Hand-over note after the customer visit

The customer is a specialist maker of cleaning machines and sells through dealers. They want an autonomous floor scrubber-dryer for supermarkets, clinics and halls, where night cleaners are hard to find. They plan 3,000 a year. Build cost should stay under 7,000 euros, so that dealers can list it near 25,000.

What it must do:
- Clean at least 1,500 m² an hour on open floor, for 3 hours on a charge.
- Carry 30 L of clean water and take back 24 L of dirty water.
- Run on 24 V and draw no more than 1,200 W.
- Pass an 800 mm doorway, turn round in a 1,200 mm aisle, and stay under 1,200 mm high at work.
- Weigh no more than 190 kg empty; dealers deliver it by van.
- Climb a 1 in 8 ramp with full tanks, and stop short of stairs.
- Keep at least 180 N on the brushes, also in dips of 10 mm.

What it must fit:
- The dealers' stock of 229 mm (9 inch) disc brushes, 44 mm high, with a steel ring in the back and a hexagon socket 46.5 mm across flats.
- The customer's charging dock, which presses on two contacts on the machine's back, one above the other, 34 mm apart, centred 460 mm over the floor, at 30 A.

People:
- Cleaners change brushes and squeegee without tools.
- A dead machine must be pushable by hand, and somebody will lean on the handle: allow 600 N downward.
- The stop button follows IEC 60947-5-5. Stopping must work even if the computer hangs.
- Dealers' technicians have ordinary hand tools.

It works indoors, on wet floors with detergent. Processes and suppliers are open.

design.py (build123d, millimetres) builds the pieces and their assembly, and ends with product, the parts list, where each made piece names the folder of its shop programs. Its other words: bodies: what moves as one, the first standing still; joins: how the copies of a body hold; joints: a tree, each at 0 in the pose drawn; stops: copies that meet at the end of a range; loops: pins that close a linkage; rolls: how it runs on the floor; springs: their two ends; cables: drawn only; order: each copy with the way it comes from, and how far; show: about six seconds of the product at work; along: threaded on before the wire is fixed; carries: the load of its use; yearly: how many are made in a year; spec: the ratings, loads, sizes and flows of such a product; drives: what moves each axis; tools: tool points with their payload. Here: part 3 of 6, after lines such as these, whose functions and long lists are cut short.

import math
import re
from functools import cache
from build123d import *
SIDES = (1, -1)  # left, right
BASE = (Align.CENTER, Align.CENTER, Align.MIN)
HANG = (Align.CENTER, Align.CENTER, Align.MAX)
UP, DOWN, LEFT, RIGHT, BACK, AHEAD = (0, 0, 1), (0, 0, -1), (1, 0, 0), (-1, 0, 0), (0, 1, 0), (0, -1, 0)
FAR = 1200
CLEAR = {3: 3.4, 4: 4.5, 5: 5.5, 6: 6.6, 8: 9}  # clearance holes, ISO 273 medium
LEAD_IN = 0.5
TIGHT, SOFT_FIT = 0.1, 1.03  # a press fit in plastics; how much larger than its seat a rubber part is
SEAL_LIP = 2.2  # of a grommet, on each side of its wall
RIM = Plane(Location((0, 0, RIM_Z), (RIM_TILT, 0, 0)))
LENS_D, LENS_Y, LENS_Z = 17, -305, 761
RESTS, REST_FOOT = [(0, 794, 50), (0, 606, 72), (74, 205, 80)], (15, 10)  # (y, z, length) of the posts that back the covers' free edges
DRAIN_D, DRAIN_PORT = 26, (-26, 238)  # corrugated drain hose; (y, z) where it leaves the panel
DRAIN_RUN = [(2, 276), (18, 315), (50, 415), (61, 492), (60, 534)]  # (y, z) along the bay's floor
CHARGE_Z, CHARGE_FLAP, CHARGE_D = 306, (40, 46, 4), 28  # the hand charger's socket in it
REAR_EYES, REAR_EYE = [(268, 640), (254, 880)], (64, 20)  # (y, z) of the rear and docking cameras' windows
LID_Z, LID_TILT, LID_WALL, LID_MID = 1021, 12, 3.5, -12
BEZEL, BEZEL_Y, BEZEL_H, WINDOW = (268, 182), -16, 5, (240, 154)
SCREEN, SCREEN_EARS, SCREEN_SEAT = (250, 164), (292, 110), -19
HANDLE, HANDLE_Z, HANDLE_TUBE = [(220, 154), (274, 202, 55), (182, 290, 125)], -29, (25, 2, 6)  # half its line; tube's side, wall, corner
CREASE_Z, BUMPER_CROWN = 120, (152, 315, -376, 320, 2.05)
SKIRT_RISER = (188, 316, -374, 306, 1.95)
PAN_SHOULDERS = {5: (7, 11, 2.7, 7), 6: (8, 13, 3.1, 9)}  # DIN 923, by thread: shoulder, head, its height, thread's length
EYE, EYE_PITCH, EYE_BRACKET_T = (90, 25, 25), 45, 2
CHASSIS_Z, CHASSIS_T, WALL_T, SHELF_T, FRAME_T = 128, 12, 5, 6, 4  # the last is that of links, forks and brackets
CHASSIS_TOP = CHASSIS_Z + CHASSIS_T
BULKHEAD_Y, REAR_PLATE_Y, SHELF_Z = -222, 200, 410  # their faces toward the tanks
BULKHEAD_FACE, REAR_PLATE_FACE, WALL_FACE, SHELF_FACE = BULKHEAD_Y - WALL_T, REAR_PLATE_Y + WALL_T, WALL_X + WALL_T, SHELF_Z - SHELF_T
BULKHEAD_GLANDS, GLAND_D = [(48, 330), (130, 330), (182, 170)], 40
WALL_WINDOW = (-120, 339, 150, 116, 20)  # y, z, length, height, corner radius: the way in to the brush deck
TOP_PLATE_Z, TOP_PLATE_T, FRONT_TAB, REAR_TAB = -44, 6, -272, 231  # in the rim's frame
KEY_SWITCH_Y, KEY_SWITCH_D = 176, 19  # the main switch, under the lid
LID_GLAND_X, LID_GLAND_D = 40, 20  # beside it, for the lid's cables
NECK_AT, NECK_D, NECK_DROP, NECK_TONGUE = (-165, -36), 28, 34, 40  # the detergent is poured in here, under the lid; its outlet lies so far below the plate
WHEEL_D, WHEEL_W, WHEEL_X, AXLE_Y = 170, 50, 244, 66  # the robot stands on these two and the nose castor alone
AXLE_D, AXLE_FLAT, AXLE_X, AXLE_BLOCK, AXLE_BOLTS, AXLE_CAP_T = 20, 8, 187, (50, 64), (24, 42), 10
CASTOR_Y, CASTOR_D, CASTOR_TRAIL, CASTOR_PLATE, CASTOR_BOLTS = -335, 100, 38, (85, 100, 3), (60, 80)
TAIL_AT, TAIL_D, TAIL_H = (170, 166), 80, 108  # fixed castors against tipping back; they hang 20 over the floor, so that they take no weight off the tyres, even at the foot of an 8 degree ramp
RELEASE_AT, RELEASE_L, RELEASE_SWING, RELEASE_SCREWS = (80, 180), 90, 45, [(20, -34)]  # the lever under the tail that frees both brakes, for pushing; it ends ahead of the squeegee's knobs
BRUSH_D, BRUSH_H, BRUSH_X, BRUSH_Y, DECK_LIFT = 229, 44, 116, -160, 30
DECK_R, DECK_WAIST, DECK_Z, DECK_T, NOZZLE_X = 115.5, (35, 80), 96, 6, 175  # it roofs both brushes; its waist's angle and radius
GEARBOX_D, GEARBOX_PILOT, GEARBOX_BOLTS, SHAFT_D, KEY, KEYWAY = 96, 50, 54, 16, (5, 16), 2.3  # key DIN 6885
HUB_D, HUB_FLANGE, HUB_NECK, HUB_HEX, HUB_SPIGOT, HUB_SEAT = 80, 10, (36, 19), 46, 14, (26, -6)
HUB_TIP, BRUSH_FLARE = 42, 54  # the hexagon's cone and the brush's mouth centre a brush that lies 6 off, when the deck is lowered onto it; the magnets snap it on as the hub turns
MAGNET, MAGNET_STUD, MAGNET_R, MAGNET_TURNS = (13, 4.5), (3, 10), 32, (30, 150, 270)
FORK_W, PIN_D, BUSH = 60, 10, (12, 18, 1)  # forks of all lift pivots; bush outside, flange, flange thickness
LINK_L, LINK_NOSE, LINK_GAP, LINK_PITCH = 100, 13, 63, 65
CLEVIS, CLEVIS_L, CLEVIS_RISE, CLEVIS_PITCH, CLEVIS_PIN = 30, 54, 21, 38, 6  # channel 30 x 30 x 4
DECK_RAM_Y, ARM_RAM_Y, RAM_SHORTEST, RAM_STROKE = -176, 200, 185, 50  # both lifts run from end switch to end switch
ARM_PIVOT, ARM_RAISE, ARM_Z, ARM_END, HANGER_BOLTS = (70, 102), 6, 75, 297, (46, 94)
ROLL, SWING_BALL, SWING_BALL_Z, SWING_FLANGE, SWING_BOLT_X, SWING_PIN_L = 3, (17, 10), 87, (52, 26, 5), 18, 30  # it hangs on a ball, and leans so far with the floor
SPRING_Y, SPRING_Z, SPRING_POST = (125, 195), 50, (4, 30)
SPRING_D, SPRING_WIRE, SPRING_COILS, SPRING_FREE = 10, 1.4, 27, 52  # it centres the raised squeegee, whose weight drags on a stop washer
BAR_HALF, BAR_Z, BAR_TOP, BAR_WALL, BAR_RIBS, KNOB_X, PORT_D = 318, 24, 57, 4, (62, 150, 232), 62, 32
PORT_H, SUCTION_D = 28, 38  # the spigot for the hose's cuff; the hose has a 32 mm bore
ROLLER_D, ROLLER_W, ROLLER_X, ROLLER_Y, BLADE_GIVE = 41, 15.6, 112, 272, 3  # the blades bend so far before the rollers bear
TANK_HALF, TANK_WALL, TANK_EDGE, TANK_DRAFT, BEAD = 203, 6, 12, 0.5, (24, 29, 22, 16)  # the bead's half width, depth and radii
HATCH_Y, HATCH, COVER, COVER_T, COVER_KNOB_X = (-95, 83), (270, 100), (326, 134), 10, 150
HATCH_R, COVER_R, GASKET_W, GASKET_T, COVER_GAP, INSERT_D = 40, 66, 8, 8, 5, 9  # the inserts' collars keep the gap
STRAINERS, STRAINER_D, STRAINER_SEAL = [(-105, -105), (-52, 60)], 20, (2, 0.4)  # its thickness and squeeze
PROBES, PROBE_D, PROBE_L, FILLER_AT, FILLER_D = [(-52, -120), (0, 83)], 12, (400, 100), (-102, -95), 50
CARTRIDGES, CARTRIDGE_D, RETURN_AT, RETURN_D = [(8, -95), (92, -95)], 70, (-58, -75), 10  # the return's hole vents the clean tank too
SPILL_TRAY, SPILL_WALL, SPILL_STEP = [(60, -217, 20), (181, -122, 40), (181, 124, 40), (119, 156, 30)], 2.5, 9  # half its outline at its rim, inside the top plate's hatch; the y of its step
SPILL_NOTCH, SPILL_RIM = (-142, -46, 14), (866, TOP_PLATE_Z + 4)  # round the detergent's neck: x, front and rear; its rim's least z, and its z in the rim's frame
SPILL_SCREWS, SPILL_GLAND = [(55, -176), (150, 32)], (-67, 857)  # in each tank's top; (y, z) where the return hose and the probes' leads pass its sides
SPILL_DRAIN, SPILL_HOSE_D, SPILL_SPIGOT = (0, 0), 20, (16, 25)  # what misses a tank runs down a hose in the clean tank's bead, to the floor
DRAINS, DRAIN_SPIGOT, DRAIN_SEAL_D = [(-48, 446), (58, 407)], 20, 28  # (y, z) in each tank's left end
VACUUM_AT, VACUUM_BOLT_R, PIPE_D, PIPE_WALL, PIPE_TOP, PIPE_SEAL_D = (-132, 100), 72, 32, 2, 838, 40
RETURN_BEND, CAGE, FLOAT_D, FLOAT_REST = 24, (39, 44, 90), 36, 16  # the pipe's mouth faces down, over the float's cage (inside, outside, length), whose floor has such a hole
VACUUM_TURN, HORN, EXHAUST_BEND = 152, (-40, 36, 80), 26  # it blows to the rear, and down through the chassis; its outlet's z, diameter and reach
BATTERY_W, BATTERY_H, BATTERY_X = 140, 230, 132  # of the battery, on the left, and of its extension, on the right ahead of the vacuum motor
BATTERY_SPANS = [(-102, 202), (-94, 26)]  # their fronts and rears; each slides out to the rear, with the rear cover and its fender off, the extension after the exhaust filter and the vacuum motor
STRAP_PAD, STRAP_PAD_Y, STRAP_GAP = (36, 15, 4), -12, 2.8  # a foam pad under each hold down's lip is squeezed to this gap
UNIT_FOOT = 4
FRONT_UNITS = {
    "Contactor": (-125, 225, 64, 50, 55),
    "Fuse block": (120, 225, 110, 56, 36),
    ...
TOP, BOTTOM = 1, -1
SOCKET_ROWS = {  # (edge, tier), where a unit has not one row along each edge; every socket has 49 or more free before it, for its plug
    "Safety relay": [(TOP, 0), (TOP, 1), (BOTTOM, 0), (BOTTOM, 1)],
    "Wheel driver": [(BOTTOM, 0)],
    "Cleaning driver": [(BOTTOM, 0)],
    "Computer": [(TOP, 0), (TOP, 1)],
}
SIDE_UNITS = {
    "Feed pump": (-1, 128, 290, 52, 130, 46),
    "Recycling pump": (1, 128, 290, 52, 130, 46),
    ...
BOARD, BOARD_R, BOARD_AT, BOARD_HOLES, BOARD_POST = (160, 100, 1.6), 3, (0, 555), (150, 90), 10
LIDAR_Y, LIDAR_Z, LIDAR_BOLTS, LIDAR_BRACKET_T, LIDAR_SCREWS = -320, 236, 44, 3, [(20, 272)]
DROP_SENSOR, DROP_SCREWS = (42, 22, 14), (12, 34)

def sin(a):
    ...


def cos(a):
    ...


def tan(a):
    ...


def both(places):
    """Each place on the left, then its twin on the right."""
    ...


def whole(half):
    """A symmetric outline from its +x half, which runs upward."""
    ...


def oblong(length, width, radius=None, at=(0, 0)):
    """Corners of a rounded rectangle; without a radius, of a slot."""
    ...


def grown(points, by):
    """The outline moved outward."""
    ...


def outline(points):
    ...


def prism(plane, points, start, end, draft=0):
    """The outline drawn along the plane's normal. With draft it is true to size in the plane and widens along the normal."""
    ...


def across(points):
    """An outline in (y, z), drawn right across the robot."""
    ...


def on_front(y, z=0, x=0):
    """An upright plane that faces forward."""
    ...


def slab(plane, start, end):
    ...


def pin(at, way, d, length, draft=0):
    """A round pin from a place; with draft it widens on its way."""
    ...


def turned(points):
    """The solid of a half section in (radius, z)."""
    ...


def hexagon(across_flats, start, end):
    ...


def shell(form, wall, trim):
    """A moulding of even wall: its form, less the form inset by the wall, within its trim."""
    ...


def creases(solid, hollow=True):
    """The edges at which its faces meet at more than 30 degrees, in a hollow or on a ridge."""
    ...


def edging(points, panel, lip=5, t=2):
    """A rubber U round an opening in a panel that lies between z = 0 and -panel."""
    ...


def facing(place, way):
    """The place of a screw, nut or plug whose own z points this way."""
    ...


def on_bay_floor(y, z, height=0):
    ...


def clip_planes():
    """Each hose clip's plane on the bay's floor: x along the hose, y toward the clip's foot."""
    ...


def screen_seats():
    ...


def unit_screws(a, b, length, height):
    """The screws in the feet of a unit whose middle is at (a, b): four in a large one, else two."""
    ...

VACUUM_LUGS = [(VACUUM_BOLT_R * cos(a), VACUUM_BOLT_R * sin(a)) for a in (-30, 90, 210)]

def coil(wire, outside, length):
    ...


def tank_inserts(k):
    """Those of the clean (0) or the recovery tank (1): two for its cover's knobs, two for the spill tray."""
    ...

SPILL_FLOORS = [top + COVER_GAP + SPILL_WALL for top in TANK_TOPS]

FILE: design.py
SPILL_DRAFT, SPILL_HIGH = 1, 950  # it is true to its outline at that z


@cache
def spill_form(inset):
    """A basin that steps up from the clean tank's top to the recovery tank's."""
    (x, front, rear), half, (low, high) = SPILL_NOTCH, SPILL_TRAY[1][0], (z - SPILL_WALL for z in SPILL_FLOORS)
    plan = whole(SPILL_TRAY)
    plan[6:6] = [(-half, rear, 6), (x, rear, 6), (x, front, 20), (-half, front, 6)]
    step = [(-FAR, low), (SPILL_STEP - 1, low, 4), (SPILL_STEP, high, 2), (FAR, high), (FAR, FAR), (-FAR, FAR)]
    basin = prism(Plane.XY.offset(SPILL_HIGH), grown(plan, -inset), low - SPILL_HIGH - 1, inset + 1, SPILL_DRAFT) & across(grown(step, -inset))
    return basin.fillet(1.5 * SPILL_WALL - inset, [edge for edge in creases(basin, False) if edge.center().Z < SPILL_HIGH])


def spill_trim():
    return slab(Plane.XY, 0, SPILL_RIM[0]).fuse(slab(RIM, -FAR / 2, SPILL_RIM[1]))


def spill_glands():
    """The planes of its sides' outer faces, at the grommets."""
    y, z = SPILL_GLAND
    return [Plane((s * (SPILL_TRAY[1][0] - (SPILL_HIGH - z) * tan(SPILL_DRAFT)), y, z), z_dir=(s * cos(SPILL_DRAFT), 0, -sin(SPILL_DRAFT))) for s in SIDES]


def spill_moulding():
    """It is sealed to both tanks round their hatches, and their covers seal on it; two bosses keep each cover's gap. Its spigot is moulded shut."""
    (d, length), spigot = SPILL_SPIGOT, Vector(*SPILL_DRAIN, SPILL_FLOORS[0])
    with BuildPart() as part:
        add(shell(spill_form, SPILL_WALL, spill_trim()))
        add(pin(spigot - Vector(0, 0, length + SPILL_WALL), UP, d, length + 1, SPILL_DRAFT))
        add(pin(spigot - Vector(0, 0, length), UP, d - 2 * SPILL_WALL, length + 1, SPILL_DRAFT), mode=Mode.SUBTRACT)
        for k, (y, z) in enumerate(zip(HATCH_Y, SPILL_FLOORS)):
            add([pin((s * COVER_KNOB_X, y, z + COVER_GAP), DOWN, 11.5, COVER_GAP + 1, 1) for s in SIDES])
            add(prism(Plane.XY.offset(z), oblong(*HATCH, HATCH_R, (0, y)), -SPILL_WALL - 1, 1), mode=Mode.SUBTRACT)
            add([pin((*at, z - SPILL_WALL - 1), UP, bore, SPILL_WALL + COVER_GAP + 2, SPILL_DRAFT) for at, bore in zip(tank_inserts(k), (7, 7, 9, 9))], mode=Mode.SUBTRACT)
    return part.part


def make_spill_tray():
    with BuildPart() as part:
        add(spill_moulding())
        with Locations([plane.location for plane in spill_glands()]):
            Hole(LID_GLAND_D / 2, SPILL_WALL + 1)
        with Locations((*SPILL_DRAIN, SPILL_FLOORS[0] - SPILL_SPIGOT[1])):
            Hole(SPILL_SPIGOT[0] / 2 - SPILL_WALL, SPILL_WALL + 1)
    return part.part


def tank_cover(hatch_y, holes):
    with BuildPart() as part:
        with BuildSketch():
            RectangleRounded(*COVER, COVER_R)
            with Locations(both([(COVER_KNOB_X, 0)])):
                Circle(CLEAR[6] / 2, mode=Mode.SUBTRACT)
            for (x, y), d in holes:
                with Locations((x, y - hatch_y)):
                    Circle(d / 2, mode=Mode.SUBTRACT)
        extrude(amount=COVER_T)
    return part.part


def make_clean_cover():
    return tank_cover(HATCH_Y[0], [(PROBES[0], PROBE_D), (RETURN_AT, RETURN_D), (FILLER_AT, FILLER_D)] + [(at, CARTRIDGE_D + 0.6) for at in CARTRIDGES])


def make_recovery_cover():
    return tank_cover(HATCH_Y[1], [(PROBES[1], PROBE_D)])


def make_tank_gasket():
    with BuildPart() as part:
        with BuildSketch():
            add(outline(grown(oblong(*HATCH, HATCH_R), GASKET_W)))
            RectangleRounded(*HATCH, HATCH_R, mode=Mode.SUBTRACT)
        extrude(amount=GASKET_T)
    return part.part


PIPE_Z = SHELF_FACE - 18


def make_standpipe():
    with BuildPart() as part:
        with BuildSketch():
            Circle(PIPE_D / 2)
            Circle(PIPE_D / 2 - PIPE_WALL, mode=Mode.SUBTRACT)
        extrude(amount=PIPE_TOP - PIPE_Z)
    return part.part


def make_control_board():
    with BuildPart() as part:
        with BuildSketch():
            RectangleRounded(*BOARD[:2], BOARD_R)
            with GridLocations(*BOARD_HOLES, 2, 2):
                Circle(1.6, mode=Mode.SUBTRACT)
        extrude(amount=BOARD[2])
    return part.part


# ---------------------------------------------------------------- Standard parts

HEADS = {  # by standard and thread: head diameter, height, socket
    "ISO4762": {5: (8.5, 5, 4), 6: (10, 6, 5), 8: (13, 8, 6)},
    "ISO7380": {3: (5.7, 1.65, 2), 4: (7.6, 2.2, 2.5), 5: (9.5, 2.75, 3), 6: (10.5, 3.3, 4), 8: (14, 4.4, 5)},
    "TAPPING": {4.2: (8, 3.5, 2.5)},
}
NUTS = {3: (5.5, 2.4, 1.6), 5: (8, 4.7, 1.5), 6: (10, 5.2, 1.8), 8: (13, 6.8, 2.4)}  # across flats, height, a lock nut's collar
PITCH = {3: 0.5, 4: 0.7, 5: 0.8, 6: 1, 8: 1.25}
CLIPS = {PIN_D: (8, 16, 1), CLEVIS_PIN: (5, 11, 0.7)}  # DIN 6799 by shaft: groove, outside, thickness
BUSH_L, POST_DEPTH, CLEVIS_WASHER, GUIDE_THREADS = 7, 12, (5.3, 10, 1), (14, 15)  # the last: a guide post's stud and tapped depth
PIN_GRIP = {PIN_D: LINK_GAP + 2 * (BUSH_L - 2 * BUSH[2]) + 3, CLEVIS_PIN: CLEVIS + 1}


@cache
def make_screw(standard, d, length):
    head, high, socket = HEADS[standard][d]
    crown = [(head / 2, high - d / 10), (head / 2 - d / 10, high)] if standard == "ISO4762" else [(head / 2, 0.15 * high), (0.44 * head, 0.5 * high), (0.7 * socket, high)]
    with BuildPart() as part:
        add(turned([(0, -length), (0.4 * d, -length), (d / 2, 0.12 * d - length), (d / 2, 0), (head / 2, 0), *crown, (0, high)]))
        add(hexagon(socket, 0.45 * high, high), mode=Mode.SUBTRACT)
    return part.part


def make_nut(d, locks=False):
    flats, high, collar = NUTS[d]
    with BuildPart() as part:
        add(hexagon(flats, 0, high))
        Cylinder(0.46 * flats, high + locks * collar, align=BASE)
        Hole(d / 2)
    return part.part


def make_ring(bore, outside, high):
    """A washer, a bearing's ring or an insert."""
    with BuildPart() as part:
        Cylinder(outside / 2, high, align=BASE)
        Hole(bore / 2)
    return part.part


def make_magnet():
    with BuildPart() as part:
        Cylinder(MAGNET[0] / 2, MAGNET[1], align=BASE)
        Cylinder(MAGNET_STUD[0] / 2, MAGNET[1] + MAGNET_STUD[1], align=BASE)
    return part.part


def make_bush():
    outside, flange, t = BUSH
    with BuildPart() as part:
        add(turned([(PIN_D / 2, t), (flange / 2, t), (flange / 2, 0), (outside / 2, 0), (outside / 2, t + 0.8 - BUSH_L), (outside / 2 - 0.3, t - BUSH_L), (PIN_D / 2, t - BUSH_L)]))
    return part.part


def make_clevis_pin(d):
    """Its head bears on z = 0; the groove is for an E-clip."""
    grip, (groove, _, t), r = PIN_GRIP[d], CLIPS[d], d / 2 - 0.03
    tip = grip + t + 3
    with BuildPart() as part:
        add(turned([(0, -tip), (r - 0.6, -tip), (r, 0.6 - tip), (r, -grip - t - 0.05), (groove / 2, -grip - t - 0.05), (groove / 2, -grip), (r, -grip), (r, 0), (0.8 * d, 0), (0.8 * d, 2.5, 0.5), (0, 2.5)]))
    return part.part


def make_clip(d):
    groove, outside, t = CLIPS[d]
    with BuildPart() as part:
        with BuildSketch():
            Circle(outside / 2)
            Circle(groove / 2, mode=Mode.SUBTRACT)
            with Locations((-outside / 2, 0)):
                Rectangle(outside, 0.82 * groove, mode=Mode.SUBTRACT)
        extrude(amount=t)
    return part.part


def make_shoulder_screw(d, length, thread, stud):
    """ISO 7379; its shoulder seats on z = 0."""
    head, high = 1.6 * d, 0.7 * d
    with BuildPart() as part:
        add(turned([(0, -stud), (thread / 2 - 0.6, -stud), (thread / 2, 0.6 - stud), (thread / 2, 0), (d / 2 - 0.02, 0), (d / 2 - 0.02, length), (head / 2, length), (head / 2, length + high, 0.6), (0, length + high)]))
        add(hexagon(d / 2, length + high / 2, length + high), mode=Mode.SUBTRACT)
    return part.part


def make_pan_shoulder_screw(size, wall):
    """DIN 923; its shoulder seats on z = 0, so that it holds a plastic wall without crushing it."""
    (d, head, high, length), r, grip = PAN_SHOULDERS[size], size / 2, wall + 0.1
    with BuildPart() as part:
        add(turned([(0, -length), (r - LEAD_IN, -length), (r, LEAD_IN - length), (r, 0), (d / 2, 0), (d / 2, grip), (head / 2, grip), (head / 2, grip + high, 0.6), (0, grip + high)]))
        with Locations((0, 0, grip + high)):
            Box(head, size / 4, high / 2, align=HANG, mode=Mode.SUBTRACT)
    return part.part


def make_star_knob(d, thread, stud):
    """DIN 6336."""
    with BuildPart() as part:
        with BuildSketch(Plane.XY.offset(0.32 * d)) as star:
            Circle(d / 2)
            with PolarLocations(0.56 * d, 7):
                Circle(0.15 * d, mode=Mode.SUBTRACT)
            fillet(star.vertices(), 0.06 * d)
        extrude(amount=0.33 * d)
        Cylinder(0.18 * d, 0.32 * d, align=BASE)
        Cylinder(thread / 2, stud, align=HANG)
    return part.part


def make_standoff(d, flats, length, stud=6, depth=POST_DEPTH):
    with BuildPart() as part:
        add(hexagon(flats, 0, length))
        Cylinder(d / 2, stud, align=HANG)
        with Locations((0, 0, length)):
            Hole(d / 2, min(length - 4, depth))
    return part.part


def make_swing_bearing():
    """About its ball; its flange stands on the arm."""
    (length, width, t), foot = SWING_FLANGE, ARM_Z + FRAME_T - SWING_BALL_Z
    with BuildPart() as part:
        add(prism(Plane.XY.offset(foot), oblong(length, width), 0, t))
        add(turned([(0, foot), (width / 2, foot), (width / 2, 4, 1), (0, 4)]))
        Sphere(SWING_BALL[0] / 2, mode=Mode.SUBTRACT)
        add(pin((0, 0, -3.5), DOWN, SWING_BALL[0] - 1, -foot), mode=Mode.SUBTRACT)
        with Locations([(s * SWING_BOLT_X, 0, foot + t) for s in SIDES]):
            Hole(CLEAR[5] / 2, t)
    return part.part


def make_swing_ball():
    d, width = SWING_BALL
    with BuildPart() as part:
        Sphere(d / 2 - 0.05)
        Box(d, d, width - 0.2, mode=Mode.INTERSECT)  # end play between spacer and the pin's head
        Hole(PIN_D / 2 + 0.02)
    return part.part


def make_rest_foot():
    d, high = REST_FOOT
    with BuildPart() as part:
        add(turned([(0, -10), (2, -10), (2, 0), (d / 2, 0), (0.42 * d, high, 1), (0, high)]))
    return part.part


RING_LUG = (9.5, 1, 21.8, 6.7)  # the ring's diameter and thickness; where its sleeve ends, and how thick that is


def make_ring_lug():
    d, t, end, sleeve = RING_LUG
    with BuildPart() as part:
        Cylinder(d / 2, t, align=BASE)
        Box(end / 2, 4, t, align=(Align.MIN, Align.CENTER, Align.MIN))
        add(pin((end, 0, sleeve / 2 - 0.55), RIGHT, sleeve, 13.5))
        Hole(2.65)
    return part.part


def make_spring_post():
    d, length = SPRING_POST
    with BuildPart() as part:
        add(turned([(0, -FRAME_T), (d / 2, -FRAME_T), (d / 2, length - 1), (d / 2 + 1, length - 1), (d / 2 + 1, length), (0, length)]))
        add(hexagon(7, 0, 3))
    return part.part


SPRING_L = SPRING_Y[1] - SPRING_Y[0] - SPRING_POST[0]


def make_centring_spring():
    return coil(SPRING_WIRE, SPRING_D, SPRING_L)


def make_key():
    with BuildPart() as part:
        with BuildSketch():
            SlotOverall(KEY[1], KEY[0])
        extrude(amount=KEY[0])
    return part.part


def make_grommet(panel, hole=GLAND_D, squeeze=0):
    """The panel lies between z = 0 and -panel."""
    bore, r, lip = hole / 2 - 4 - squeeze, hole / 2 + squeeze, hole / 2 + 1.8
    with BuildPart() as part:
        add(turned([(bore, SEAL_LIP), (r + 4, SEAL_LIP, 1), (r + 4, 0), (r, 0), (r, -panel), (lip, -panel), (lip, -panel - SEAL_LIP, 1), (bore, -panel - SEAL_LIP)]))
    return part.part


def make_window_edging():
    with BuildPart() as part:
        add(edging(oblong(*WALL_WINDOW[2:]), WALL_T))
    return part.part


def make_tube_plug():
    side, wall, corner = HANDLE_TUBE
    with BuildPart() as part:
        with BuildSketch():
            RectangleRounded(side, side, corner)
        extrude(amount=7)
        fillet(part.edges().group_by(Axis.Z)[-1], corner - 0.5)
        with BuildSketch():
            RectangleRounded(side - 2 * wall, side - 2 * wall, corner - wall)
        extrude(amount=-10)
    return part.part


# ---------------------------------------------------------------- Bought drives

HUB_MOTOR_D, STATOR, WHEEL_BEARING, BEARING_SEATS = 140, (126, 18), (20, 42, 12), (-23, 7)  # bearing 6004
AXLE_L = WHEEL_X - AXLE_X + AXLE_BLOCK[0] / 2 + 2


def make_wheel_stator():
    """The hub motor's axle runs along z, outward; its flat lies at -x."""
    d, width = STATOR
    with BuildPart() as part:
        with BuildSketch(Plane.XY.offset(-2)):
            Circle(d / 2)
            with PolarLocations(d / 2 - 8, 18):
                Rectangle(20, 7, mode=Mode.SUBTRACT)  # slots of the winding
            with PolarLocations(30, 6):
                Circle(8, mode=Mode.SUBTRACT)
        extrude(amount=width / 2 - 1, both=True)
        add(turned([(40, -15, 4), (d / 2 - 5, -15, 4), (d / 2 - 5, 11, 4), (40, 11, 4)]))  # its end turns
        add(turned([(0, -AXLE_L), (AXLE_D / 2 - 1, -AXLE_L), (AXLE_D / 2, 1 - AXLE_L), (AXLE_D / 2, -11), (14, -11), (14, 7), (AXLE_D / 2, 7), (AXLE_D / 2, 18.5), (0, 18.5)]))
        with Locations((-AXLE_FLAT, 0, -AXLE_L)):
            Box(5, AXLE_D, AXLE_BLOCK[0] + 4, align=(Align.MAX, Align.CENTER, Align.MIN), mode=Mode.SUBTRACT)
    return part.part


def make_wheel_rotor():
    r, seat, half, gap = HUB_MOTOR_D / 2, WHEEL_BEARING[1] / 2, WHEEL_W / 2 - 2, STATOR[0] / 2 + 1
    with BuildPart() as part:
        add(turned([(seat, -half), (r, -half), (r, half), (r - 8, half), (r - 10, half - 2), (30, half - 2), (26, half + 2, 2), (0, half + 2), (0, 19), (seat, 19), (seat, 7), (26, 7), (26, 16), (gap, 16), (gap, -18), (26, -18), (26, -11), (seat, -11)]))
        with BuildSketch(Plane.XY.offset(half - 2)):
            with PolarLocations(45, 12):
                Rectangle(34, 3)
        extrude(amount=2)
    return part.part


def make_tyre():
    with BuildPart() as part:
        add(turned([(HUB_MOTOR_D / 2, -WHEEL_W / 2), (WHEEL_D / 2, -WHEEL_W / 2, 13), (WHEEL_D / 2, WHEEL_W / 2, 13), (HUB_MOTOR_D / 2, WHEEL_W / 2)]))
    return part.part


CASTOR_CROWN, CASTOR_SHEET = 13, 2.5
NOSE_CASTOR = (CASTOR_D, 32, 44, 10, CASTOR_TRAIL, 64)  # wheel, tread, hub, axle, trail, race
TAIL_CASTOR, TAIL_AXLE_Z = (TAIL_D, 25, 32, 8), TAIL_D / 2 - TAIL_H


def castor_axle(sizes):
    return Vector(0, sizes[4], sizes[0] / 2 - CHASSIS_Z)


def make_castor_plate(sizes, plate, bolts, bolt):
    (width, length, t), r = plate, sizes[5] / 2
    with BuildPart() as part:
        with BuildSketch():
            RectangleRounded(width, length, bolt - 0.5)
            with GridLocations(*bolts, 2, 2):
                Circle(CLEAR[bolt] / 2, mode=Mode.SUBTRACT)
        extrude(amount=-t)
        add(turned([(0, -t), (r - 9, -t), (r - 3, -7.8), (6, -7.8), (6, -15.7), (9, -15.7), (6, -18.5), (0, -18.5)]))  # upper race and king pin
    return part.part


def make_castor_fork(sizes):
    _, _, hub, axle, _, race = sizes
    r, (_, y, z), out = race / 2, castor_axle(sizes), hub / 2 + CASTOR_SHEET
    leg = [(r, -CASTOR_CROWN), (-r, -CASTOR_CROWN), (-r, -CASTOR_CROWN - 10), (y - 8, z - 13, 10), (y + 14, z - 13, 10)]
    with BuildPart() as part:
        add(prism(Plane.YZ, leg, -out, out))
        with Locations((0, 0, -CASTOR_CROWN - CASTOR_SHEET)):
            Box(hub, 200, 300, align=HANG, mode=Mode.SUBTRACT)
        with Locations((0, 0, -CASTOR_CROWN)):
            Cone(r, r - 3, 5, align=BASE)  # lower race
        Hole(6.1, 20)
        add(pin((-out, y, z), LEFT, axle, 2 * out))
    return part.part


def make_tail_fork():
    """A fixed castor's plate, which hangs from z = 0, with its legs and axle."""
    (width, length, t), (_, _, hub, axle) = CASTOR_PLATE, TAIL_CASTOR
    out = hub / 2 + CASTOR_SHEET
    with BuildPart() as part:
        with BuildSketch():
            RectangleRounded(width, length, 7.5)
            with GridLocations(*CASTOR_BOLTS, 2, 2):
                Circle(CLEAR[8] / 2, mode=Mode.SUBTRACT)
        extrude(amount=-t)
        add(prism(Plane.YZ, whole([(14, TAIL_AXLE_Z - 13, 10), (length / 2 - 8, -t)]), -out, out))
        with Locations((0, 0, -t)):
            Box(hub, length, TAIL_H, align=HANG, mode=Mode.SUBTRACT)
        add(pin((-out, 0, TAIL_AXLE_Z), LEFT, axle, 2 * out))
    return part.part


def make_castor_wheel(sizes):
    r, w, hub, bore = sizes[0] / 2, sizes[1] / 2, sizes[2] / 2 - 0.2, sizes[3] / 2 + 0.1
    half = [(bore, hub), (2.2 * bore, hub), (2.2 * bore, 0.4 * w), (0.7 * r, 0.4 * w), (0.76 * r, w), (r, w, 0.1 * r)]
    with BuildPart() as part:
        add(turned(half + [(p[0], -p[1], *p[2:]) for p in reversed(half)]))
    return part.part


RELEASE_LEVER, RELEASE_NOSE, RELEASE_HIGH, RELEASE_FOOT = (10, -13, -7), -44, 18, 3  # the lever's width and its lower and upper face; where the cables leave


def release_blade(play=0):
    width, low, high = RELEASE_LEVER
    return prism(Plane.XY, oblong(width, RELEASE_L, 0, (0, RELEASE_L / 2)), low - play, high + play) + pin((0, 0, low - play), UP, 22 + 2 * play, high - low + 2 * play)

def make_release_base():
    """It hangs from z = 0; the lever latches at both ends of its gate."""
    _, low, high = RELEASE_LEVER
    with BuildPart() as part:
        add([prism(Plane.XY, oblong(56, 62, 5, (0, RELEASE_NOSE + 31)), -RELEASE_FOOT, 0), prism(Plane.XY, oblong(26, -RELEASE_NOSE, 0, (0, RELEASE_NOSE / 2)), -RELEASE_HIGH, 0)])
        Cylinder(17, RELEASE_HIGH, align=HANG)
        add([Rot(0, 0, -k * RELEASE_SWING / 2) * release_blade(0.2) for k in range(3)], mode=Mode.SUBTRACT)
        Cylinder(3, RELEASE_HIGH, align=HANG)
        with Locations(both(RELEASE_SCREWS)):
            Hole(CLEAR[5] / 2, RELEASE_FOOT)
    return part.part


def make_release_lever():
    _, low, high = RELEASE_LEVER
    with BuildPart() as part:
        add([release_blade(), prism(Plane.XY, oblong(16, 36, 6, (0, RELEASE_L - 16)), low - 3, high + 3)])
        Hole(3.1)
    return part.part


def make_roller():
    with BuildPart() as part:
        add(turned([(4.05, 0), (ROLLER_D / 2, 0, 4), (ROLLER_D / 2, ROLLER_W, 4), (4.05, ROLLER_W)]))
    return part.part


RAM_EYE, RAM_HOLE, RAM_TUBE, RAM_MOTOR, RAM_GEAR = 20, 6.2, 33, 38, (14, 44)


def make_ram_housing():
    """About its rear pin, which runs along x; the rod points to +z, the motor lies at +y."""
    low, high = RAM_GEAR
    nose = RAM_SHORTEST - 17
    with BuildPart() as part:
        with BuildSketch(Plane.XY.offset(low)):
            with Locations((0, RAM_MOTOR / 2)):
                SlotCenterToCenter(RAM_MOTOR, RAM_MOTOR + 6, rotation=90)
        extrude(amount=high - low)
        add(prism(Plane.YZ, [(RAM_EYE / 2, low), (-RAM_EYE / 2, low), (-RAM_EYE / 2, -RAM_EYE / 2, RAM_EYE / 2), (RAM_EYE / 2, -RAM_EYE / 2, RAM_EYE / 2)], -RAM_EYE / 2, RAM_EYE / 2))
        add(pin((-RAM_EYE, 0, 0), LEFT, RAM_HOLE, 2 * RAM_EYE), mode=Mode.SUBTRACT)
        add([pin((0, 0, high), UP, RAM_TUBE, nose - high), pin((0, 0, nose), DOWN, RAM_TUBE + 3, 14), pin((0, RAM_MOTOR, high), UP, RAM_MOTOR - 4, 58)])
        add(pin((0, 0, high - 2), UP, RAM_EYE + 0.2, RAM_SHORTEST), mode=Mode.SUBTRACT)
    return part.part


def make_ram_rod():
    """About its pin."""
    with BuildPart() as part:
        add(turned([(0, RAM_GEAR[1] - RAM_SHORTEST), (RAM_EYE / 2, RAM_GEAR[1] - RAM_SHORTEST), (RAM_EYE / 2, RAM_EYE / 2, 2), (0, RAM_EYE / 2)]))
        add(pin((-RAM_EYE, 0, 0), LEFT, RAM_HOLE, 2 * RAM_EYE), mode=Mode.SUBTRACT)
    return part.part


GEARBOX_H, BRUSH_MOTOR = 58, (82, 122)
HUB_Z = DECK_LIFT + BRUSH_H
KEY_Z = HUB_NECK[1] - 3 - KEY[1] / 2


def make_brush_motor():
    """Its mounting face is z = 0."""
    r, (d, length) = GEARBOX_D / 2, BRUSH_MOTOR
    top = GEARBOX_H + length
    with BuildPart() as part:
        add(turned([(10.05, -DECK_T), (GEARBOX_PILOT / 2 - 0.5, -DECK_T), (GEARBOX_PILOT / 2, 0.5 - DECK_T), (GEARBOX_PILOT / 2, 0), (r, 0), (r, GEARBOX_H, 4), (d / 2, GEARBOX_H), (d / 2, top - 22), (d / 2 + 2, top - 22), (d / 2 + 2, top, 6), (0, top), (0, 41), (10.05, 41)]))
        add(pin((0, 0, top), UP, 15, 8))  # cable gland
        with GridLocations(GEARBOX_BOLTS, GEARBOX_BOLTS, 2, 2):
            Cylinder(3, 12, align=BASE, mode=Mode.SUBTRACT)  # M6
    return part.part


def make_brush_shaft():
    """The gear motor's output, in the hub's frame."""
    tip, neck, top = HUB_SEAT[1] + 0.5, HUB_NECK[1], DECK_Z + DECK_T - HUB_Z + 40
    with BuildPart() as part:
        add(turned([(4, tip), (SHAFT_D / 2 - 0.5, tip), (SHAFT_D / 2 - 0.02, tip + 0.5), (SHAFT_D / 2 - 0.02, neck), (10, neck), (10, top), (0, top), (0, tip + 12), (4, tip + 12)]))
        with BuildSketch(Plane((SHAFT_D / 2 - 3, 0, KEY_Z), UP, LEFT)):
            SlotOverall(KEY[1], KEY[0])
        extrude(amount=4, mode=Mode.SUBTRACT)
    return part.part


def make_brush():
    """Its back is z = 0; the water falls into its gutter, is flung under the lip, and runs through to the bristles."""
    gutter = NOZZLE_X - BRUSH_X
    with BuildPart() as part:
        with BuildSketch(Plane.XZ):
            add(outline([(70, -16), (96, -16), (BRUSH_D / 2, -BRUSH_H), (72, -BRUSH_H)]))
        revolve(axis=Axis.Z)
        with PolarLocations(90, 24):
            Box(60, 5, 2 * BRUSH_H, mode=Mode.SUBTRACT)  # between the tufts
        add(turned([(0, 0), (gutter - 7, 0), (gutter - 5, -11), (gutter + 11, -11), (gutter + 11, -4), (gutter + 5, -2), (gutter + 5, 0), (100, 0, 4), (100, -16), (0, -16)]))
        add(hexagon(HUB_HEX + 0.5, -20, 1), mode=Mode.SUBTRACT)
        Cone(BRUSH_FLARE / 2 - 5, BRUSH_FLARE / 2, 5, align=HANG, mode=Mode.SUBTRACT)
        with Locations((0, 0, -10)):
            with PolarLocations(gutter + 7, 16):
                Cylinder(4, 6, align=HANG, mode=Mode.SUBTRACT)
    return part.part


FAN_D, FAN_Z, VACUUM_H, VACUUM_LUG = 130, (-44, -26), 170, 7


def make_vacuum_motor():
    """It hangs from z = 0; air comes in on its axis and leaves toward -y."""
    r, (low, high), (z, d, out) = FAN_D / 2, FAN_Z, HORN
    with BuildPart() as part:
        add(turned([(PIPE_D / 2, 0), (r, 0), (r, -70, 8), (44, -70), (44, -VACUUM_H, 10), (0, -VACUUM_H)] + [(0, -101), (5.05, -101), (5.05, low - 1), (r - 8, low - 1), (r - 8, high + 1), (PIPE_D / 2 - PIPE_WALL, high + 1), (PIPE_D / 2 - PIPE_WALL, PIPE_Z - SHELF_FACE), (PIPE_D / 2, PIPE_Z - SHELF_FACE)]))
        with BuildSketch():
            with Locations(VACUUM_LUGS):
                Circle(10)
                Circle(CLEAR[5] / 2, mode=Mode.SUBTRACT)
        extrude(amount=-VACUUM_LUG)
        add(pin((0, 6 - r, z), AHEAD, d, out - r + 6))
        add(pin((0, 14 - r, z), AHEAD, d - 7, out), mode=Mode.SUBTRACT)
        for mouth_plane, size in ((on_front(2 - out, z), d - 4), (Plane.XY.offset(high + 4), PIPE_D)):  # finger guards
            with Locations(mouth_plane):
                Box(size, 2, 3)
                Box(2, size, 3)
    return part.part


def make_impeller():
    low, high = FAN_Z
    with BuildPart() as part:
        add(turned([(0, -100), (5, -100), (5, low), (FAN_D / 2 - 13, low), (FAN_D / 2 - 13, low + 1.5), (8, low + 1.5), (0, low + 8)]))
        with BuildSketch(Plane.XY.offset(low + 1)):
            with PolarLocations(33, 9):
                Rectangle(38, 1.2, rotation=35)
        extrude(amount=high - low - 1)
    return part.part


def bent_tube(outside, bore, start, rise, bend, angle, tail):
    """From z = start it rises along z, and turns toward +x."""
    with BuildPart() as part:
        with BuildLine(Plane.XZ):
            first = Line((0, start), (0, rise))
            arc = JernArc(first @ 1, first % 1, bend, -angle)
            Line(arc @ 1, arc @ 1 + (arc % 1) * tail)
        with BuildSketch(Plane.XY.offset(start)):
            Circle(outside / 2)
            Circle(bore / 2, mode=Mode.SUBTRACT)
        sweep()
    return part.part


def tube_end(rise, bend, angle, tail):
    way = Vector(sin(angle), 0, cos(angle))
    return Plane(Vector(bend * (1 - cos(angle)), 0, rise + bend * sin(angle)) + way * tail, z_dir=way)


EXHAUST_ELBOW, EXHAUST_LAP = (2, EXHAUST_BEND, 90, 16), 14  # rise, bend radius, angle, tail
FILTER_TOP = SHELF_FACE + HORN[0] - EXHAUST_BEND - EXHAUST_ELBOW[3] - CHASSIS_TOP - SEAL_LIP
FILTER_TAIL = CHASSIS_T + 2 * SEAL_LIP + 0.6


def make_exhaust_elbow():
    """It is pushed over the motor's outlet, which ends at z = 0."""
    return bent_tube(HORN[1] + 6, HORN[1] - 2, -EXHAUST_LAP, *EXHAUST_ELBOW)


def make_exhaust_filter():
    """It stands on its grommet, z = 0, and blows down through it."""
    inlet, outlet, r, top = HORN[1] / 2, SOFT_FIT * (GLAND_D / 2 - 4), 34, FILTER_TOP
    wall = [(outlet, -FILTER_TAIL), (outlet, 0), (r, 0, 4), (r, top - 1, 4), (inlet, top - 1), (inlet, top + EXHAUST_LAP)]
    room = [(inlet - 2, top + EXHAUST_LAP), (inlet - 2, top - 3), (r - 2, top - 3), (r - 2, 2), (outlet - 2, 2), (outlet - 2, -FILTER_TAIL)]
    with BuildPart() as part:
        add(turned(wall + room))
        with Locations((0, 0, top / 2)):
            with PolarLocations(r - 10, 12):
                Box(18, 0.8, top - 30)  # the pleats
    return part.part


# ---------------------------------------------------------------- Bought parts of the water circuit

BARB_L, BARB_D, ELBOW_BEAD = 14, 7, 3
NOZZLE_BODY, NOZZLE_ORIFICE = 22, 0.8  # 0.3 to 0.9 bar for 0.17 to 0.5 L/min through both
STRAINER_Z, STRAINER_TAIL = SHELF_Z + TANK_WALL + STRAINER_SEAL[0] - STRAINER_SEAL[1], 16
SUCTION_ELBOW, INLET_ELBOW, DRAIN_ELBOW = (PORT_H, 24, 40, 8), (4, 24, 90, 30), (12, 18, 90, 24)  # rise, bend radius, angle, tail


def barb(at, way, d=BARB_D):
    return pin(at, way, d, BARB_L) - pin(at, way, d - 3, BARB_L)


def make_nozzle():
    """Its check valve keeps the hose full, and its orifice takes far more pressure than the hose does, so that both brushes get the same."""
    with BuildPart() as part:
        add([hexagon(14, 0, NOZZLE_BODY), pin((0, 0, 0), DOWN, 10, 8), pin((0, 0, NOZZLE_BODY), UP, BARB_D, BARB_L)])
        Hole(NOZZLE_ORIFICE / 2)
        with Locations((0, 0, -6)):
            Cylinder(2, NOZZLE_BODY + BARB_L + 6, align=BASE, mode=Mode.SUBTRACT)
    return part.part


def make_strainer():
    """Its flange, z = 0, squeezes its seal onto the tank's floor; its tail screws into the shelf."""
    with BuildPart() as part:
        add(turned([(3, -STRAINER_TAIL), (STRAINER_D / 2, -STRAINER_TAIL), (STRAINER_D / 2, 0), (22, 0), (22, 6), (19, 6), (19, 126), (0, 126), (0, 124), (18, 124), (18, 4), (3, 4)]))
        add(hexagon(19, 126, 134))
        add(barb((0, 0, -STRAINER_TAIL), DOWN, BARB_D + 1))
        with Locations((0, 0, 64)):
            with PolarLocations(19, 12):
                Box(4, 2, 108, mode=Mode.SUBTRACT)  # the mesh
    return part.part


def make_tank_elbow(d, spigot, *line):
    """Rigid, for a hose and its clamp: its collar seats on its grommet, z = 0."""
    r, behind = d / 2, -TANK_WALL - 2 * SEAL_LIP
    with BuildPart() as part:
        add(bent_tube(d, d - 4, -spigot, *line))
        add(turned([(r - 1, 0), (r + 3, 0), (r + 3, 2), (r - 1, 2)]))
        add(turned([(r - 1, behind), (r + 1, behind), (r, behind - ELBOW_BEAD), (r - 1, behind - ELBOW_BEAD)]))
        add(tube_end(*line) * turned([(r - 1, -6), (r + 1, -6), (r - 0.2, 0), (r - 1, 0)]))
    return part.part


def make_suction_elbow():
    """The hose's rubber cuff: it is pushed over the squeegee's spigot, down to z = 0, and the hose is screwed into its socket."""
    r = SUCTION_D / 2
    with BuildPart() as part:
        add(bent_tube(SUCTION_D, PORT_D / SOFT_FIT, 0, *SUCTION_ELBOW))
        add(tube_end(*SUCTION_ELBOW) * turned([(r - 1, -4), (r + 3, -2), (r + 3, 18), (r, 18), (r, 0), (r - 1, 0)]))
    return part.part


def make_tank_insert():
    """Its collar stands on the tank's top, z = 0; its end is closed."""
    with BuildPart() as part:
        add(turned([(0, -8), ((INSERT_D + TIGHT) / 2, -8), ((INSERT_D + TIGHT) / 2, 0), (6, 0), (6, COVER_GAP), (3, COVER_GAP), (3, COVER_GAP - 11.5), (0, COVER_GAP - 11.5)]))
    return part.part


def make_filler_plug():
    """Its flange lies on the cover, z = 0."""
    r = SOFT_FIT * FILLER_D / 2
    with BuildPart() as part:
        add(turned([(r - 3, -COVER_T - 3), (r - 1.5, -COVER_T - 3), (r, -COVER_T), (r, 0), (r + 3, 0), (r + 3, 3, 1.5), (0, 3), (0, 0), (r - 3, 0)]))
        add(prism(Plane.XZ, whole([(14, 3), (14, 17, 6)]), -2, 2))
    return part.part


def make_filter_bag():
    """Its collar is pushed over the inlet's spigot, along z; the bag hangs toward -y."""
    with BuildPart() as part:
        add(prism(Plane.XY, oblong(70, 230, 30, (0, -85)), 12, 72))
        add(prism(Plane.XY, oblong(68, 228, 29, (0, -85)), 13, 71), mode=Mode.SUBTRACT)
        with Locations((0, -95, 72)):
            with GridLocations(9, 0, 6, 1):
                Box(5, 150, 4, mode=Mode.SUBTRACT)  # the mesh
        Cylinder(PIPE_D / 2 + 3, 13, align=BASE)
        Cylinder(PIPE_D / 2, 14, align=BASE, mode=Mode.SUBTRACT)
    return part.part


FLOAT_LOW = math.sqrt(FLOAT_D**2 - FLOAT_REST**2) / 2 - CAGE[2]  # the ball's centre, from the pipe's top, as it lies in the cage
FLOAT_RISE = -3 - math.sqrt(FLOAT_D**2 - (PIPE_D - 2 * PIPE_WALL) ** 2) / 2 - FLOAT_LOW


def make_float_cage():
    """Its return bend is cemented over the standpipe's top, z = 0. The cage hangs under the mouth, and rising water lifts the ball against it."""
    r, bore, (inside, outside, length) = PIPE_D / 2, PIPE_D / 2 - PIPE_WALL, CAGE
    cage = [(bore, 0), (outside / 2, 0, 2), (outside / 2, -length - 2, 2), (FLOAT_REST / 2, -length - 2), (FLOAT_REST / 2, -length), (inside / 2, -length), (inside / 2, -3), (bore, -3)]
    with BuildPart() as part:
        add(Pos(2 * RETURN_BEND, 0) * turned(cage))
        with Locations((2 * RETURN_BEND, 0, -length / 2)):
            with PolarLocations(outside / 2, 8):
                Box(8, 9, length - 16, mode=Mode.SUBTRACT)
        add(turned([(r + 0.05, -12), (r + 3, -12), (r + 3, 0), (r + 0.05, 0)]))
        with BuildSketch() as ring:
            Circle(r + 2)
            Circle(bore, mode=Mode.SUBTRACT)
        revolve(ring.sketch, Axis((RETURN_BEND, 0, 0), BACK), 180)
    return part.part


def make_float_ball():
    with BuildPart() as part:
        Sphere(FLOAT_D / 2)
    return part.part


NECK_THREAD, NECK_BARB = TOP_PLATE_T + 15, 10


def make_detergent_neck():
    """Its flange bears under the top plate, z = 0; its outlet points to -x."""
    r, floor = NECK_D / 2, -NECK_DROP - 8
    with BuildPart() as part:
        add(turned([(0, floor), (r - 2, floor, 3), (r - 2, -3), (r + 3, -3), (r + 3, 0), (r, 0), (r, NECK_THREAD), (r - 4, NECK_THREAD), (r - 4, floor + 2), (0, floor + 2)]))
        add(pin((4 - r, 0, -NECK_DROP), RIGHT, NECK_BARB, BARB_L + 2))
        add(pin((0, 0, -NECK_DROP), RIGHT, NECK_BARB - 3, NECK_D), mode=Mode.SUBTRACT)
    return part.part


def make_detergent_cap():
    """It seats on the neck's rim, z = 0."""
    r = NECK_D / 2
    with BuildPart() as part:
        add(turned([(0, 0), (r, 0), (r, -9), (r + 3, -9), (r + 3, 3, 1.5), (0, 3)]))
        with PolarLocations(r + 3.4, 18):
            Hole(1.2)  # grip
    return part.part


CARTRIDGE_HEAD, CARTRIDGE_PORT = 12, 20


def make_cartridge():
    """It hangs by its head on the cover, z = 0."""
    r = CARTRIDGE_D / 2
    with BuildPart() as part:
        add(turned([(0, -250), (r - 2, -250, 8), (r, 0), (r + 4, 0), (r + 4, CARTRIDGE_HEAD, 3), (0, CARTRIDGE_HEAD)]))
        add([barb((0, k * CARTRIDGE_PORT, CARTRIDGE_HEAD), UP) for k in SIDES])
    return part.part


PROBE_HEAD = 20


def make_level_probe(length):
    with BuildPart() as part:
        add([hexagon(17, 0, 6), pin((0, 0, 6), UP, 14, PROBE_HEAD - 6), pin((0, 0, 0), DOWN, PROBE_D, 12), pin((0, 0, 0), DOWN, 8, length)])
    return part.part


DRAIN_LIFT, DRAIN_OUTLET, DRAIN_CUFF, DRAIN_NOZZLE, CLIP_T = DRAIN_D / 2 + 1.5, 64, 24, 30, 1.5
DRAIN_COIL, CLAMP_BAND, CLAMP_WORM = (20, 6), (9, 0.7), (9, 14)  # the valve's coil stands clear of the driver's way to the worm


@cache
def drain_line():
    """The drain hose's centre line, from the valve's outlet, out through the panel and up its bay."""
    out, first = on_bay_floor(*DRAIN_PORT, DRAIN_LIFT), on_bay_floor(*DRAIN_RUN[0], DRAIN_LIFT)
    way = (first - out).normalized()
    mouth = out - way * 4
    run = [on_bay_floor(*p, DRAIN_LIFT) for p in DRAIN_RUN]
    turn = [Vector(WALL_FACE + DRAIN_OUTLET - 16, mouth.Y, mouth.Z), mouth - Vector(22, 0, 0), mouth + way * 22]
    tangents = [way, way, *[plane.x_dir for plane in clip_planes()], (run[-1] - run[-2]).normalized()]
    cuff = run[-1] - tangents[-1] * DRAIN_CUFF
    return Wire([Edge.make_line(*turn[:2]), Edge.make_tangent_arc(turn[1], Vector(LEFT), turn[2]), Edge.make_spline([turn[2], *run[:-1], cuff], tangents), Edge.make_line(cuff, run[-1])])


def make_drain_hose():
    """Corrugated, with a smooth cuff at each end."""
    line, pitch, cuff = drain_line(), 7, DRAIN_CUFF
    count = 2 * round((line.length - 2 * cuff) / pitch)
    along = [0, *[(cuff + (line.length - 2 * cuff) * k / count) / line.length for k in range(count + 1)], 1]
    ring = lambda u, d: Wire.make_circle(d / 2, Plane(line @ u, (line % u).cross(Vector(0.1, -1, 0.2)), line % u))
    with BuildPart() as part:
        add(Solid.make_loft([ring(u, DRAIN_D - 3.5 * (k % 2 == 0 and 0 < u < 1)) for k, u in enumerate(along)], ruled=True), clean=False)
        add(Solid.make_loft([ring(u, DRAIN_SPIGOT - 1) for u in along[:2] + along[2:-2:2] + along[-2:]], ruled=True), mode=Mode.SUBTRACT, clean=False)
    return part.part


def make_drain_cap():
    """A cock whose barb is clamped in the hose's end, z = 0; a twist of its nozzle opens it, once the hose is held over the drain."""
    r = SOFT_FIT * (DRAIN_SPIGOT - 1) / 2
    with BuildPart() as part:
        add(turned([(r - 2, -18), (r - 0.5, -18), (r, -14), (r, 0), (DRAIN_D / 2, 0), (DRAIN_D / 2, 7, 1), (r + 1, 8), (r - 2.5, DRAIN_NOZZLE, 1), (0, DRAIN_NOZZLE), (0, 4), (r - 2, 4)]))
    return part.part


def make_drain_clamp():
    """DIN 3017, about the hose, which runs along x; its worm lies below, with its head to the rear."""
    (width, t), (d, length), r = CLAMP_BAND, CLAMP_WORM, DRAIN_D / 2 - 0.2
    worm = Plane((0, 0, -r - d / 2), z_dir=BACK)
    with BuildPart() as part:
        add([pin((-width / 2, 0, 0), LEFT, 2 * (r + t), width), prism(worm, oblong(d + 1, d + 1, 3), -length / 2, length / 2), worm * hexagon(7, length / 2, length / 2 + 6)])
        add(pin((-width, 0, 0), LEFT, 2 * r, 2 * width), mode=Mode.SUBTRACT)
    return part.part


def make_hose_clip():
    """The hose runs along x; the foot lies at +y."""
    with BuildPart() as part:
        with BuildSketch(Plane.YZ):
            with Locations((0, DRAIN_LIFT)):
                Circle(DRAIN_LIFT)
            Rectangle(DRAIN_D / 2 + 14, CLIP_T, align=(Align.MIN, Align.MIN))
            with Locations((0, DRAIN_LIFT)):
                Circle(DRAIN_D / 2, mode=Mode.SUBTRACT)
                Rectangle(DRAIN_D - 6, DRAIN_D, align=(Align.CENTER, Align.MIN), mode=Mode.SUBTRACT)
        extrude(amount=6, both=True)
        with Locations((0, DRAIN_D / 2 + 8)):
            Hole(CLEAR[5] / 2, 2)
    return part.part


# ---------------------------------------------------------------- Bought electrics; a unit on the frame stands out along its z

UNITS = {**{name: unit[2:] for name, unit in FRONT_UNITS.items()}, **{name: unit[3:] for name, unit in SIDE_UNITS.items()}}
SOCKET_Z, SOCKET_L, PORT_Z, PUMP_PORT = (14, 31), 6, 24, 13


def unit_foot(name):
    length, height, _ = UNITS[name]
    return prism(Plane.XY, oblong(length + 24, height, 4), 0, UNIT_FOOT).cut(*[pin((x, y, -1), UP, CLEAR[4], 6) for x, y in unit_screws(0, 0, length, height)])


def make_cased_unit(name, fins=0):
    """A box with rows of sockets along its edges."""
    length, height, depth = UNITS[name]
    with BuildPart() as part:
        add([unit_foot(name), prism(Plane.XY, oblong(length, height, 5), UNIT_FOOT, depth)])
        with Locations([(0, edge * height / 2, SOCKET_Z[tier]) for edge, tier in SOCKET_ROWS.get(name, [(TOP, 0), (BOTTOM, 0)])]):
            Box(length - 12, 2 * SOCKET_L, 12)
        if fins:
            with Locations((0, 0, depth)):
                with GridLocations((length - 10) / fins, 0, fins, 1):
                    Box(0.6 * (length - 10) / fins, height, 8, align=HANG, mode=Mode.SUBTRACT)
    return part.part


def make_contactor():
    length, height, depth = UNITS["Contactor"]
    with BuildPart() as part:
        add([unit_foot("Contactor"), turned([(0, UNIT_FOOT), (height / 2, UNIT_FOOT), (height / 2, depth, 5), (0, depth)])])
        with Locations((0, 0, SOCKET_Z[0])):
            Box(length - 12, height + 2 * SOCKET_L, 12)
    return part.part


def make_speaker():
    _, d, depth = UNITS["Speaker"]
    with BuildPart() as part:
        add([unit_foot("Speaker"), turned([(0, UNIT_FOOT), (d / 2, UNIT_FOOT), (d / 2, depth), (d / 2 - 3, depth), (6, depth - 8), (0, depth - 6)])])
        with Locations((0, 0, SOCKET_Z[0] - 3)):
            Box(12, d + 2 * SOCKET_L, 14)
    return part.part


def make_pump():
    """Motor below, diaphragm head with both ports above."""
    length, height, depth = UNITS["Feed pump"]
    with BuildPart() as part:
        add([unit_foot("Feed pump"), pin((0, -height / 2, PORT_Z), BACK, depth - 4, height - 40), prism(Plane.XY, oblong(length, 44, 8, (0, height / 2 - 22)), UNIT_FOOT, depth)])
        add([barb((k * PUMP_PORT, height / 2, PORT_Z), BACK) for k in SIDES])
    return part.part


def make_feed_valve():
    """Two inlets, for water and detergent, and an outlet for each brush."""
    length, height, depth = UNITS["Feed valve"]
    with BuildPart() as part:
        add([unit_foot("Feed valve"), prism(Plane.XY, oblong(length, height, 5), UNIT_FOOT, depth - 8), pin((0, 0, depth - 8), UP, 30, 20)])
        add([barb((k * PUMP_PORT, j * height / 2, PORT_Z), (0, j, 0)) for k in SIDES for j in SIDES])
    return part.part


def make_drain_valve():
    """The recovery tank lies open to the drain hose through its tee; its coil lets the clean tank in too."""
    _, y, z, length, height, depth = SIDE_UNITS["Drain valve"]
    outlet, r = drain_line() @ 0 - Vector(WALL_FACE, y, z), SOFT_FIT * (DRAIN_SPIGOT - 1) / 2
    with BuildPart() as part:
        add([unit_foot("Drain valve"), prism(Plane.XY, oblong(length, height, 12), UNIT_FOOT, depth), pin((*DRAIN_COIL, depth), UP, 36, 24)])
        add([barb((at - y, height / 2, PORT_Z), BACK, DRAIN_SPIGOT) for at, _ in DRAINS])
        add(pin((outlet.Y, outlet.Z, depth), UP, 2 * r, DRAIN_OUTLET - depth) - pin((outlet.Y, outlet.Z, depth), UP, DRAIN_SPIGOT - 5, DRAIN_OUTLET))
        add(Pos(outlet.Y, outlet.Z, DRAIN_OUTLET) * turned([(r - 1, -4), (r + 0.6, -4), (r - 0.4, 0), (r - 1, 0)]))  # the bead behind which the clamp sits
    return part.part


def make_dosing_unit():
    """A vented bottle, filled through its cap, over a peristaltic pump."""
    length, height, depth = UNITS["Dosing unit"]
    with BuildPart() as part:
        add([unit_foot("Dosing unit"), prism(Plane.XY, oblong(length, height - 60, 14, (0, 18)), UNIT_FOOT, depth), prism(Plane.XY, oblong(56, 50, 10, (0, 25 - height / 2)), UNIT_FOOT, depth - 4)])
        add([pin((0, height / 2 - 12, PORT_Z), BACK, 28, 12), barb((0, height / 2, PORT_Z), BACK, NECK_BARB), barb((PUMP_PORT, -height / 2, PORT_Z), AHEAD)])
    return part.part


BATTERY_PLUG, POLE_PITCH = (-4, 170, 18), 24  # x and z from the middle of the battery's rear foot; how far it stands out
PAIR_PLUG, PAIR_Y, PAIR_Z = (16, 30, 37), -20, 100  # on each pack's inner face: the plug that joins the two


def battery_case(k):
    """It stands on z = 0, with its rear face at y = 0."""
    front, rear = BATTERY_SPANS[k]
    with BuildPart() as part:
        Box(BATTERY_W, rear - front, BATTERY_H, align=(Align.CENTER, Align.MAX, Align.MIN))
        fillet(part.edges(), 4)
        with Locations((-SIDES[k] * (BATTERY_W + PAIR_PLUG[0]) / 2, PAIR_Y, PAIR_Z)):
            Box(*PAIR_PLUG)
    return part.part


def make_battery():
    x, z, out = BATTERY_PLUG
    with BuildPart() as part:
        add(battery_case(0))
        with Locations((x, 0, z)):
            Box(37, 2 * out, 16)
    return part.part


def make_extension_battery():
    return battery_case(1)


def make_battery_pad():
    with BuildPart() as part:
        Box(*STRAP_PAD, align=HANG)
    return part.part


def make_lidar():
    """It hangs from z = 0; its window runs round the lower end."""
    low = BUMPER_CROWN[0] + 3 - LIDAR_Z
    with BuildPart() as part:
        add(prism(Plane.XY, oblong(60, 60, 6), SKIRT_RISER[0] - LIDAR_Z, 0))
        add(turned([(0, low), (24, low, 3), (28, SKIRT_RISER[0] - LIDAR_Z), (0, SKIRT_RISER[0] - LIDAR_Z)]))
        with GridLocations(LIDAR_BOLTS, LIDAR_BOLTS, 2, 2):
            Hole(2, 8)  # M4
    return part.part


def make_depth_camera():
    """Its face is z = 0."""
    with BuildPart() as part:
        with BuildSketch():
            SlotOverall(*EYE[:2])
        extrude(amount=-EYE[2])
        with Locations([(x, 0) for x in (-23, -11, 1, 23)]):
            Hole(5, 1.5)  # two imagers, the projector and a colour lens
        with Locations([(12, 4 * k) for k in SIDES]):
            Hole(2, 1.5)  # the range finder's two eyes
        with Locations([(k * EYE_PITCH / 2, 0, -EYE[2]) for k in SIDES]):
            Hole(1.5, 6)  # M3
    return part.part


def make_brow_camera():
    """Its barrel's front is z = 0."""
    with BuildPart() as part:
        add(turned([(0, -1), (4, -2), (LENS_D / 2 - 2.5, -2), (LENS_D / 2 - 2, 0), (LENS_D / 2 - 0.05, 0, 1), (LENS_D / 2 - 0.05, -10), (0, -10)]))
        add(prism(Plane.XY, oblong(26, 22, 3), -24, -10))
    return part.part


def make_rear_camera():
    """Its face, z = 0, is stuck behind the window."""
    with BuildPart() as part:
        with BuildSketch():
            SlotOverall(REAR_EYE[0] + 12, REAR_EYE[1] + 8)
        extrude(amount=-14)
        with GridLocations(20, 0, 3, 1):
            Hole(4, 1.5)
    return part.part


def make_drop_sensor():
    """About its face, which looks along -x; either flank may lie on its bracket."""
    length, high, thick = DROP_SENSOR
    with BuildPart() as part:
        add(prism(Plane.XY, oblong(length, high, 2, (length / 2, 0)), -thick / 2, thick / 2))
        with Locations([(x, 0) for x in DROP_SCREWS]):
            Hole(CLEAR[4] / 2)
        with Locations([facing((0, 0, k * 3.2), RIGHT) for k in SIDES]):
            Hole(2.5, 1.5)  # laser and receiver
    return part.part


DISPLAY, SCREEN_EAR_T = (217, 136), 3  # 10.1 inch


def make_touchscreen():
    """In the lid's frame."""
    face = BEZEL_H - LID_WALL
    with BuildPart() as part:
        add(prism(Plane.XY, oblong(*SCREEN, 6, (0, BEZEL_Y)), SCREEN_SEAT - SCREEN_EAR_T, face))
        add([prism(Plane.XY, oblong(SCREEN_EARS[0] + 14, 14, at=(0, BEZEL_Y + k * SCREEN_EARS[1] / 2)), SCREEN_SEAT - SCREEN_EAR_T, SCREEN_SEAT) for k in SIDES])
        add(prism(Plane.XY, grown(oblong(*DISPLAY, 0, (0, BEZEL_Y + 2)), 1.2), face - 1, face), mode=Mode.SUBTRACT)
        with Locations(screen_seats()):
            Hole(CLEAR[4] / 2, SCREEN_EAR_T)
    return part.part


def make_display_glass():
    with BuildPart() as part:
        Box(*DISPLAY, 1, align=HANG)
    return part.part


STOP_HEAD, STOP_TRAVEL, STOP_DEEP = (38, 19, 36), 5, 47  # the head's diameter, and its foot and top over the panel


def make_stop_body():
    with BuildPart() as part:
        add(turned([(0, -13), (11, -13), (11, 0), (14.75, 0), (14.75, 11, 1.2), (9.15, 11), (9.15, 4.2), (0, 4.2)]))
    return part.part


def make_stop_head():
    d, foot, top = STOP_HEAD
    with BuildPart() as part:
        add(turned([(0, 4.2 + STOP_TRAVEL), (9, 4.2 + STOP_TRAVEL), (9, foot), (d / 2, foot, 1), (d / 2, top, 4), (0, top)]))
        with Locations((0, 0, foot)):
            with PolarLocations(d / 2 + 0.4, 24):
                Cylinder(1.2, top - foot, align=BASE, mode=Mode.SUBTRACT)  # grip for the twist release
    return part.part


def make_stop_nut():
    with BuildPart() as part:
        Cylinder(14.5, 6, align=HANG)
        with PolarLocations(14.5, 12):
            Hole(1.5)
        Hole(11)
    return part.part


def make_stop_contacts():
    with BuildPart() as part:
        add(prism(Plane.XY, oblong(29.5, 29.5, 2), -19, -13))
        add([prism(Plane.XY, oblong(9.7, 38, 0, (k * 5, 0)), -STOP_DEEP, -19) for k in SIDES])
    return part.part


KEY_SWITCH_L = 34


def make_key_switch():
    """Its bezel seats on z = 0; the key is in."""
    r = KEY_SWITCH_D / 2
    with BuildPart() as part:
        add(turned([(0, -KEY_SWITCH_L), (r - 2, -KEY_SWITCH_L), (r - 2, -16), (r, -16), (r, 0), (r + 2.5, 0), (r + 2.5, 4, 1.5), (0, 4)]))
        add(prism(Plane.XZ, whole([(4, 4), (4, 9), (11, 12, 3), (11, 28, 8)]), -1.2, 1.2))
    return part.part


def make_key_switch_nut():
    with BuildPart() as part:
        add(hexagon(24, -3, 0))
        Hole(KEY_SWITCH_D / 2)
    return part.part


CHARGE_L = 32

def make_charge_socket():
    """Its flange, with the flap shut, seats on z = 0."""
    width, high, t = CHARGE_FLAP
    with BuildPart() as part:
        add([prism(Plane.XY, oblong(width, high, 3), 0, t), pin((0, 0, 0), DOWN, CHARGE_D, CHARGE_L)])
        add(prism(Plane.XY, oblong(width - 3, high - 3, 2), t - 1, t) - prism(Plane.XY, oblong(width - 5, high - 5, 1), t - 1, t), mode=Mode.SUBTRACT)
    return part.part


def make_panel_nut(d):
    with BuildPart() as part:
        add(hexagon(d + 6, -5, 0))
        Hole(d / 2)
    return part.part


KNUCKLE_D, KNUCKLE_W, STOP_LUG = 16, 28, (20, 15)
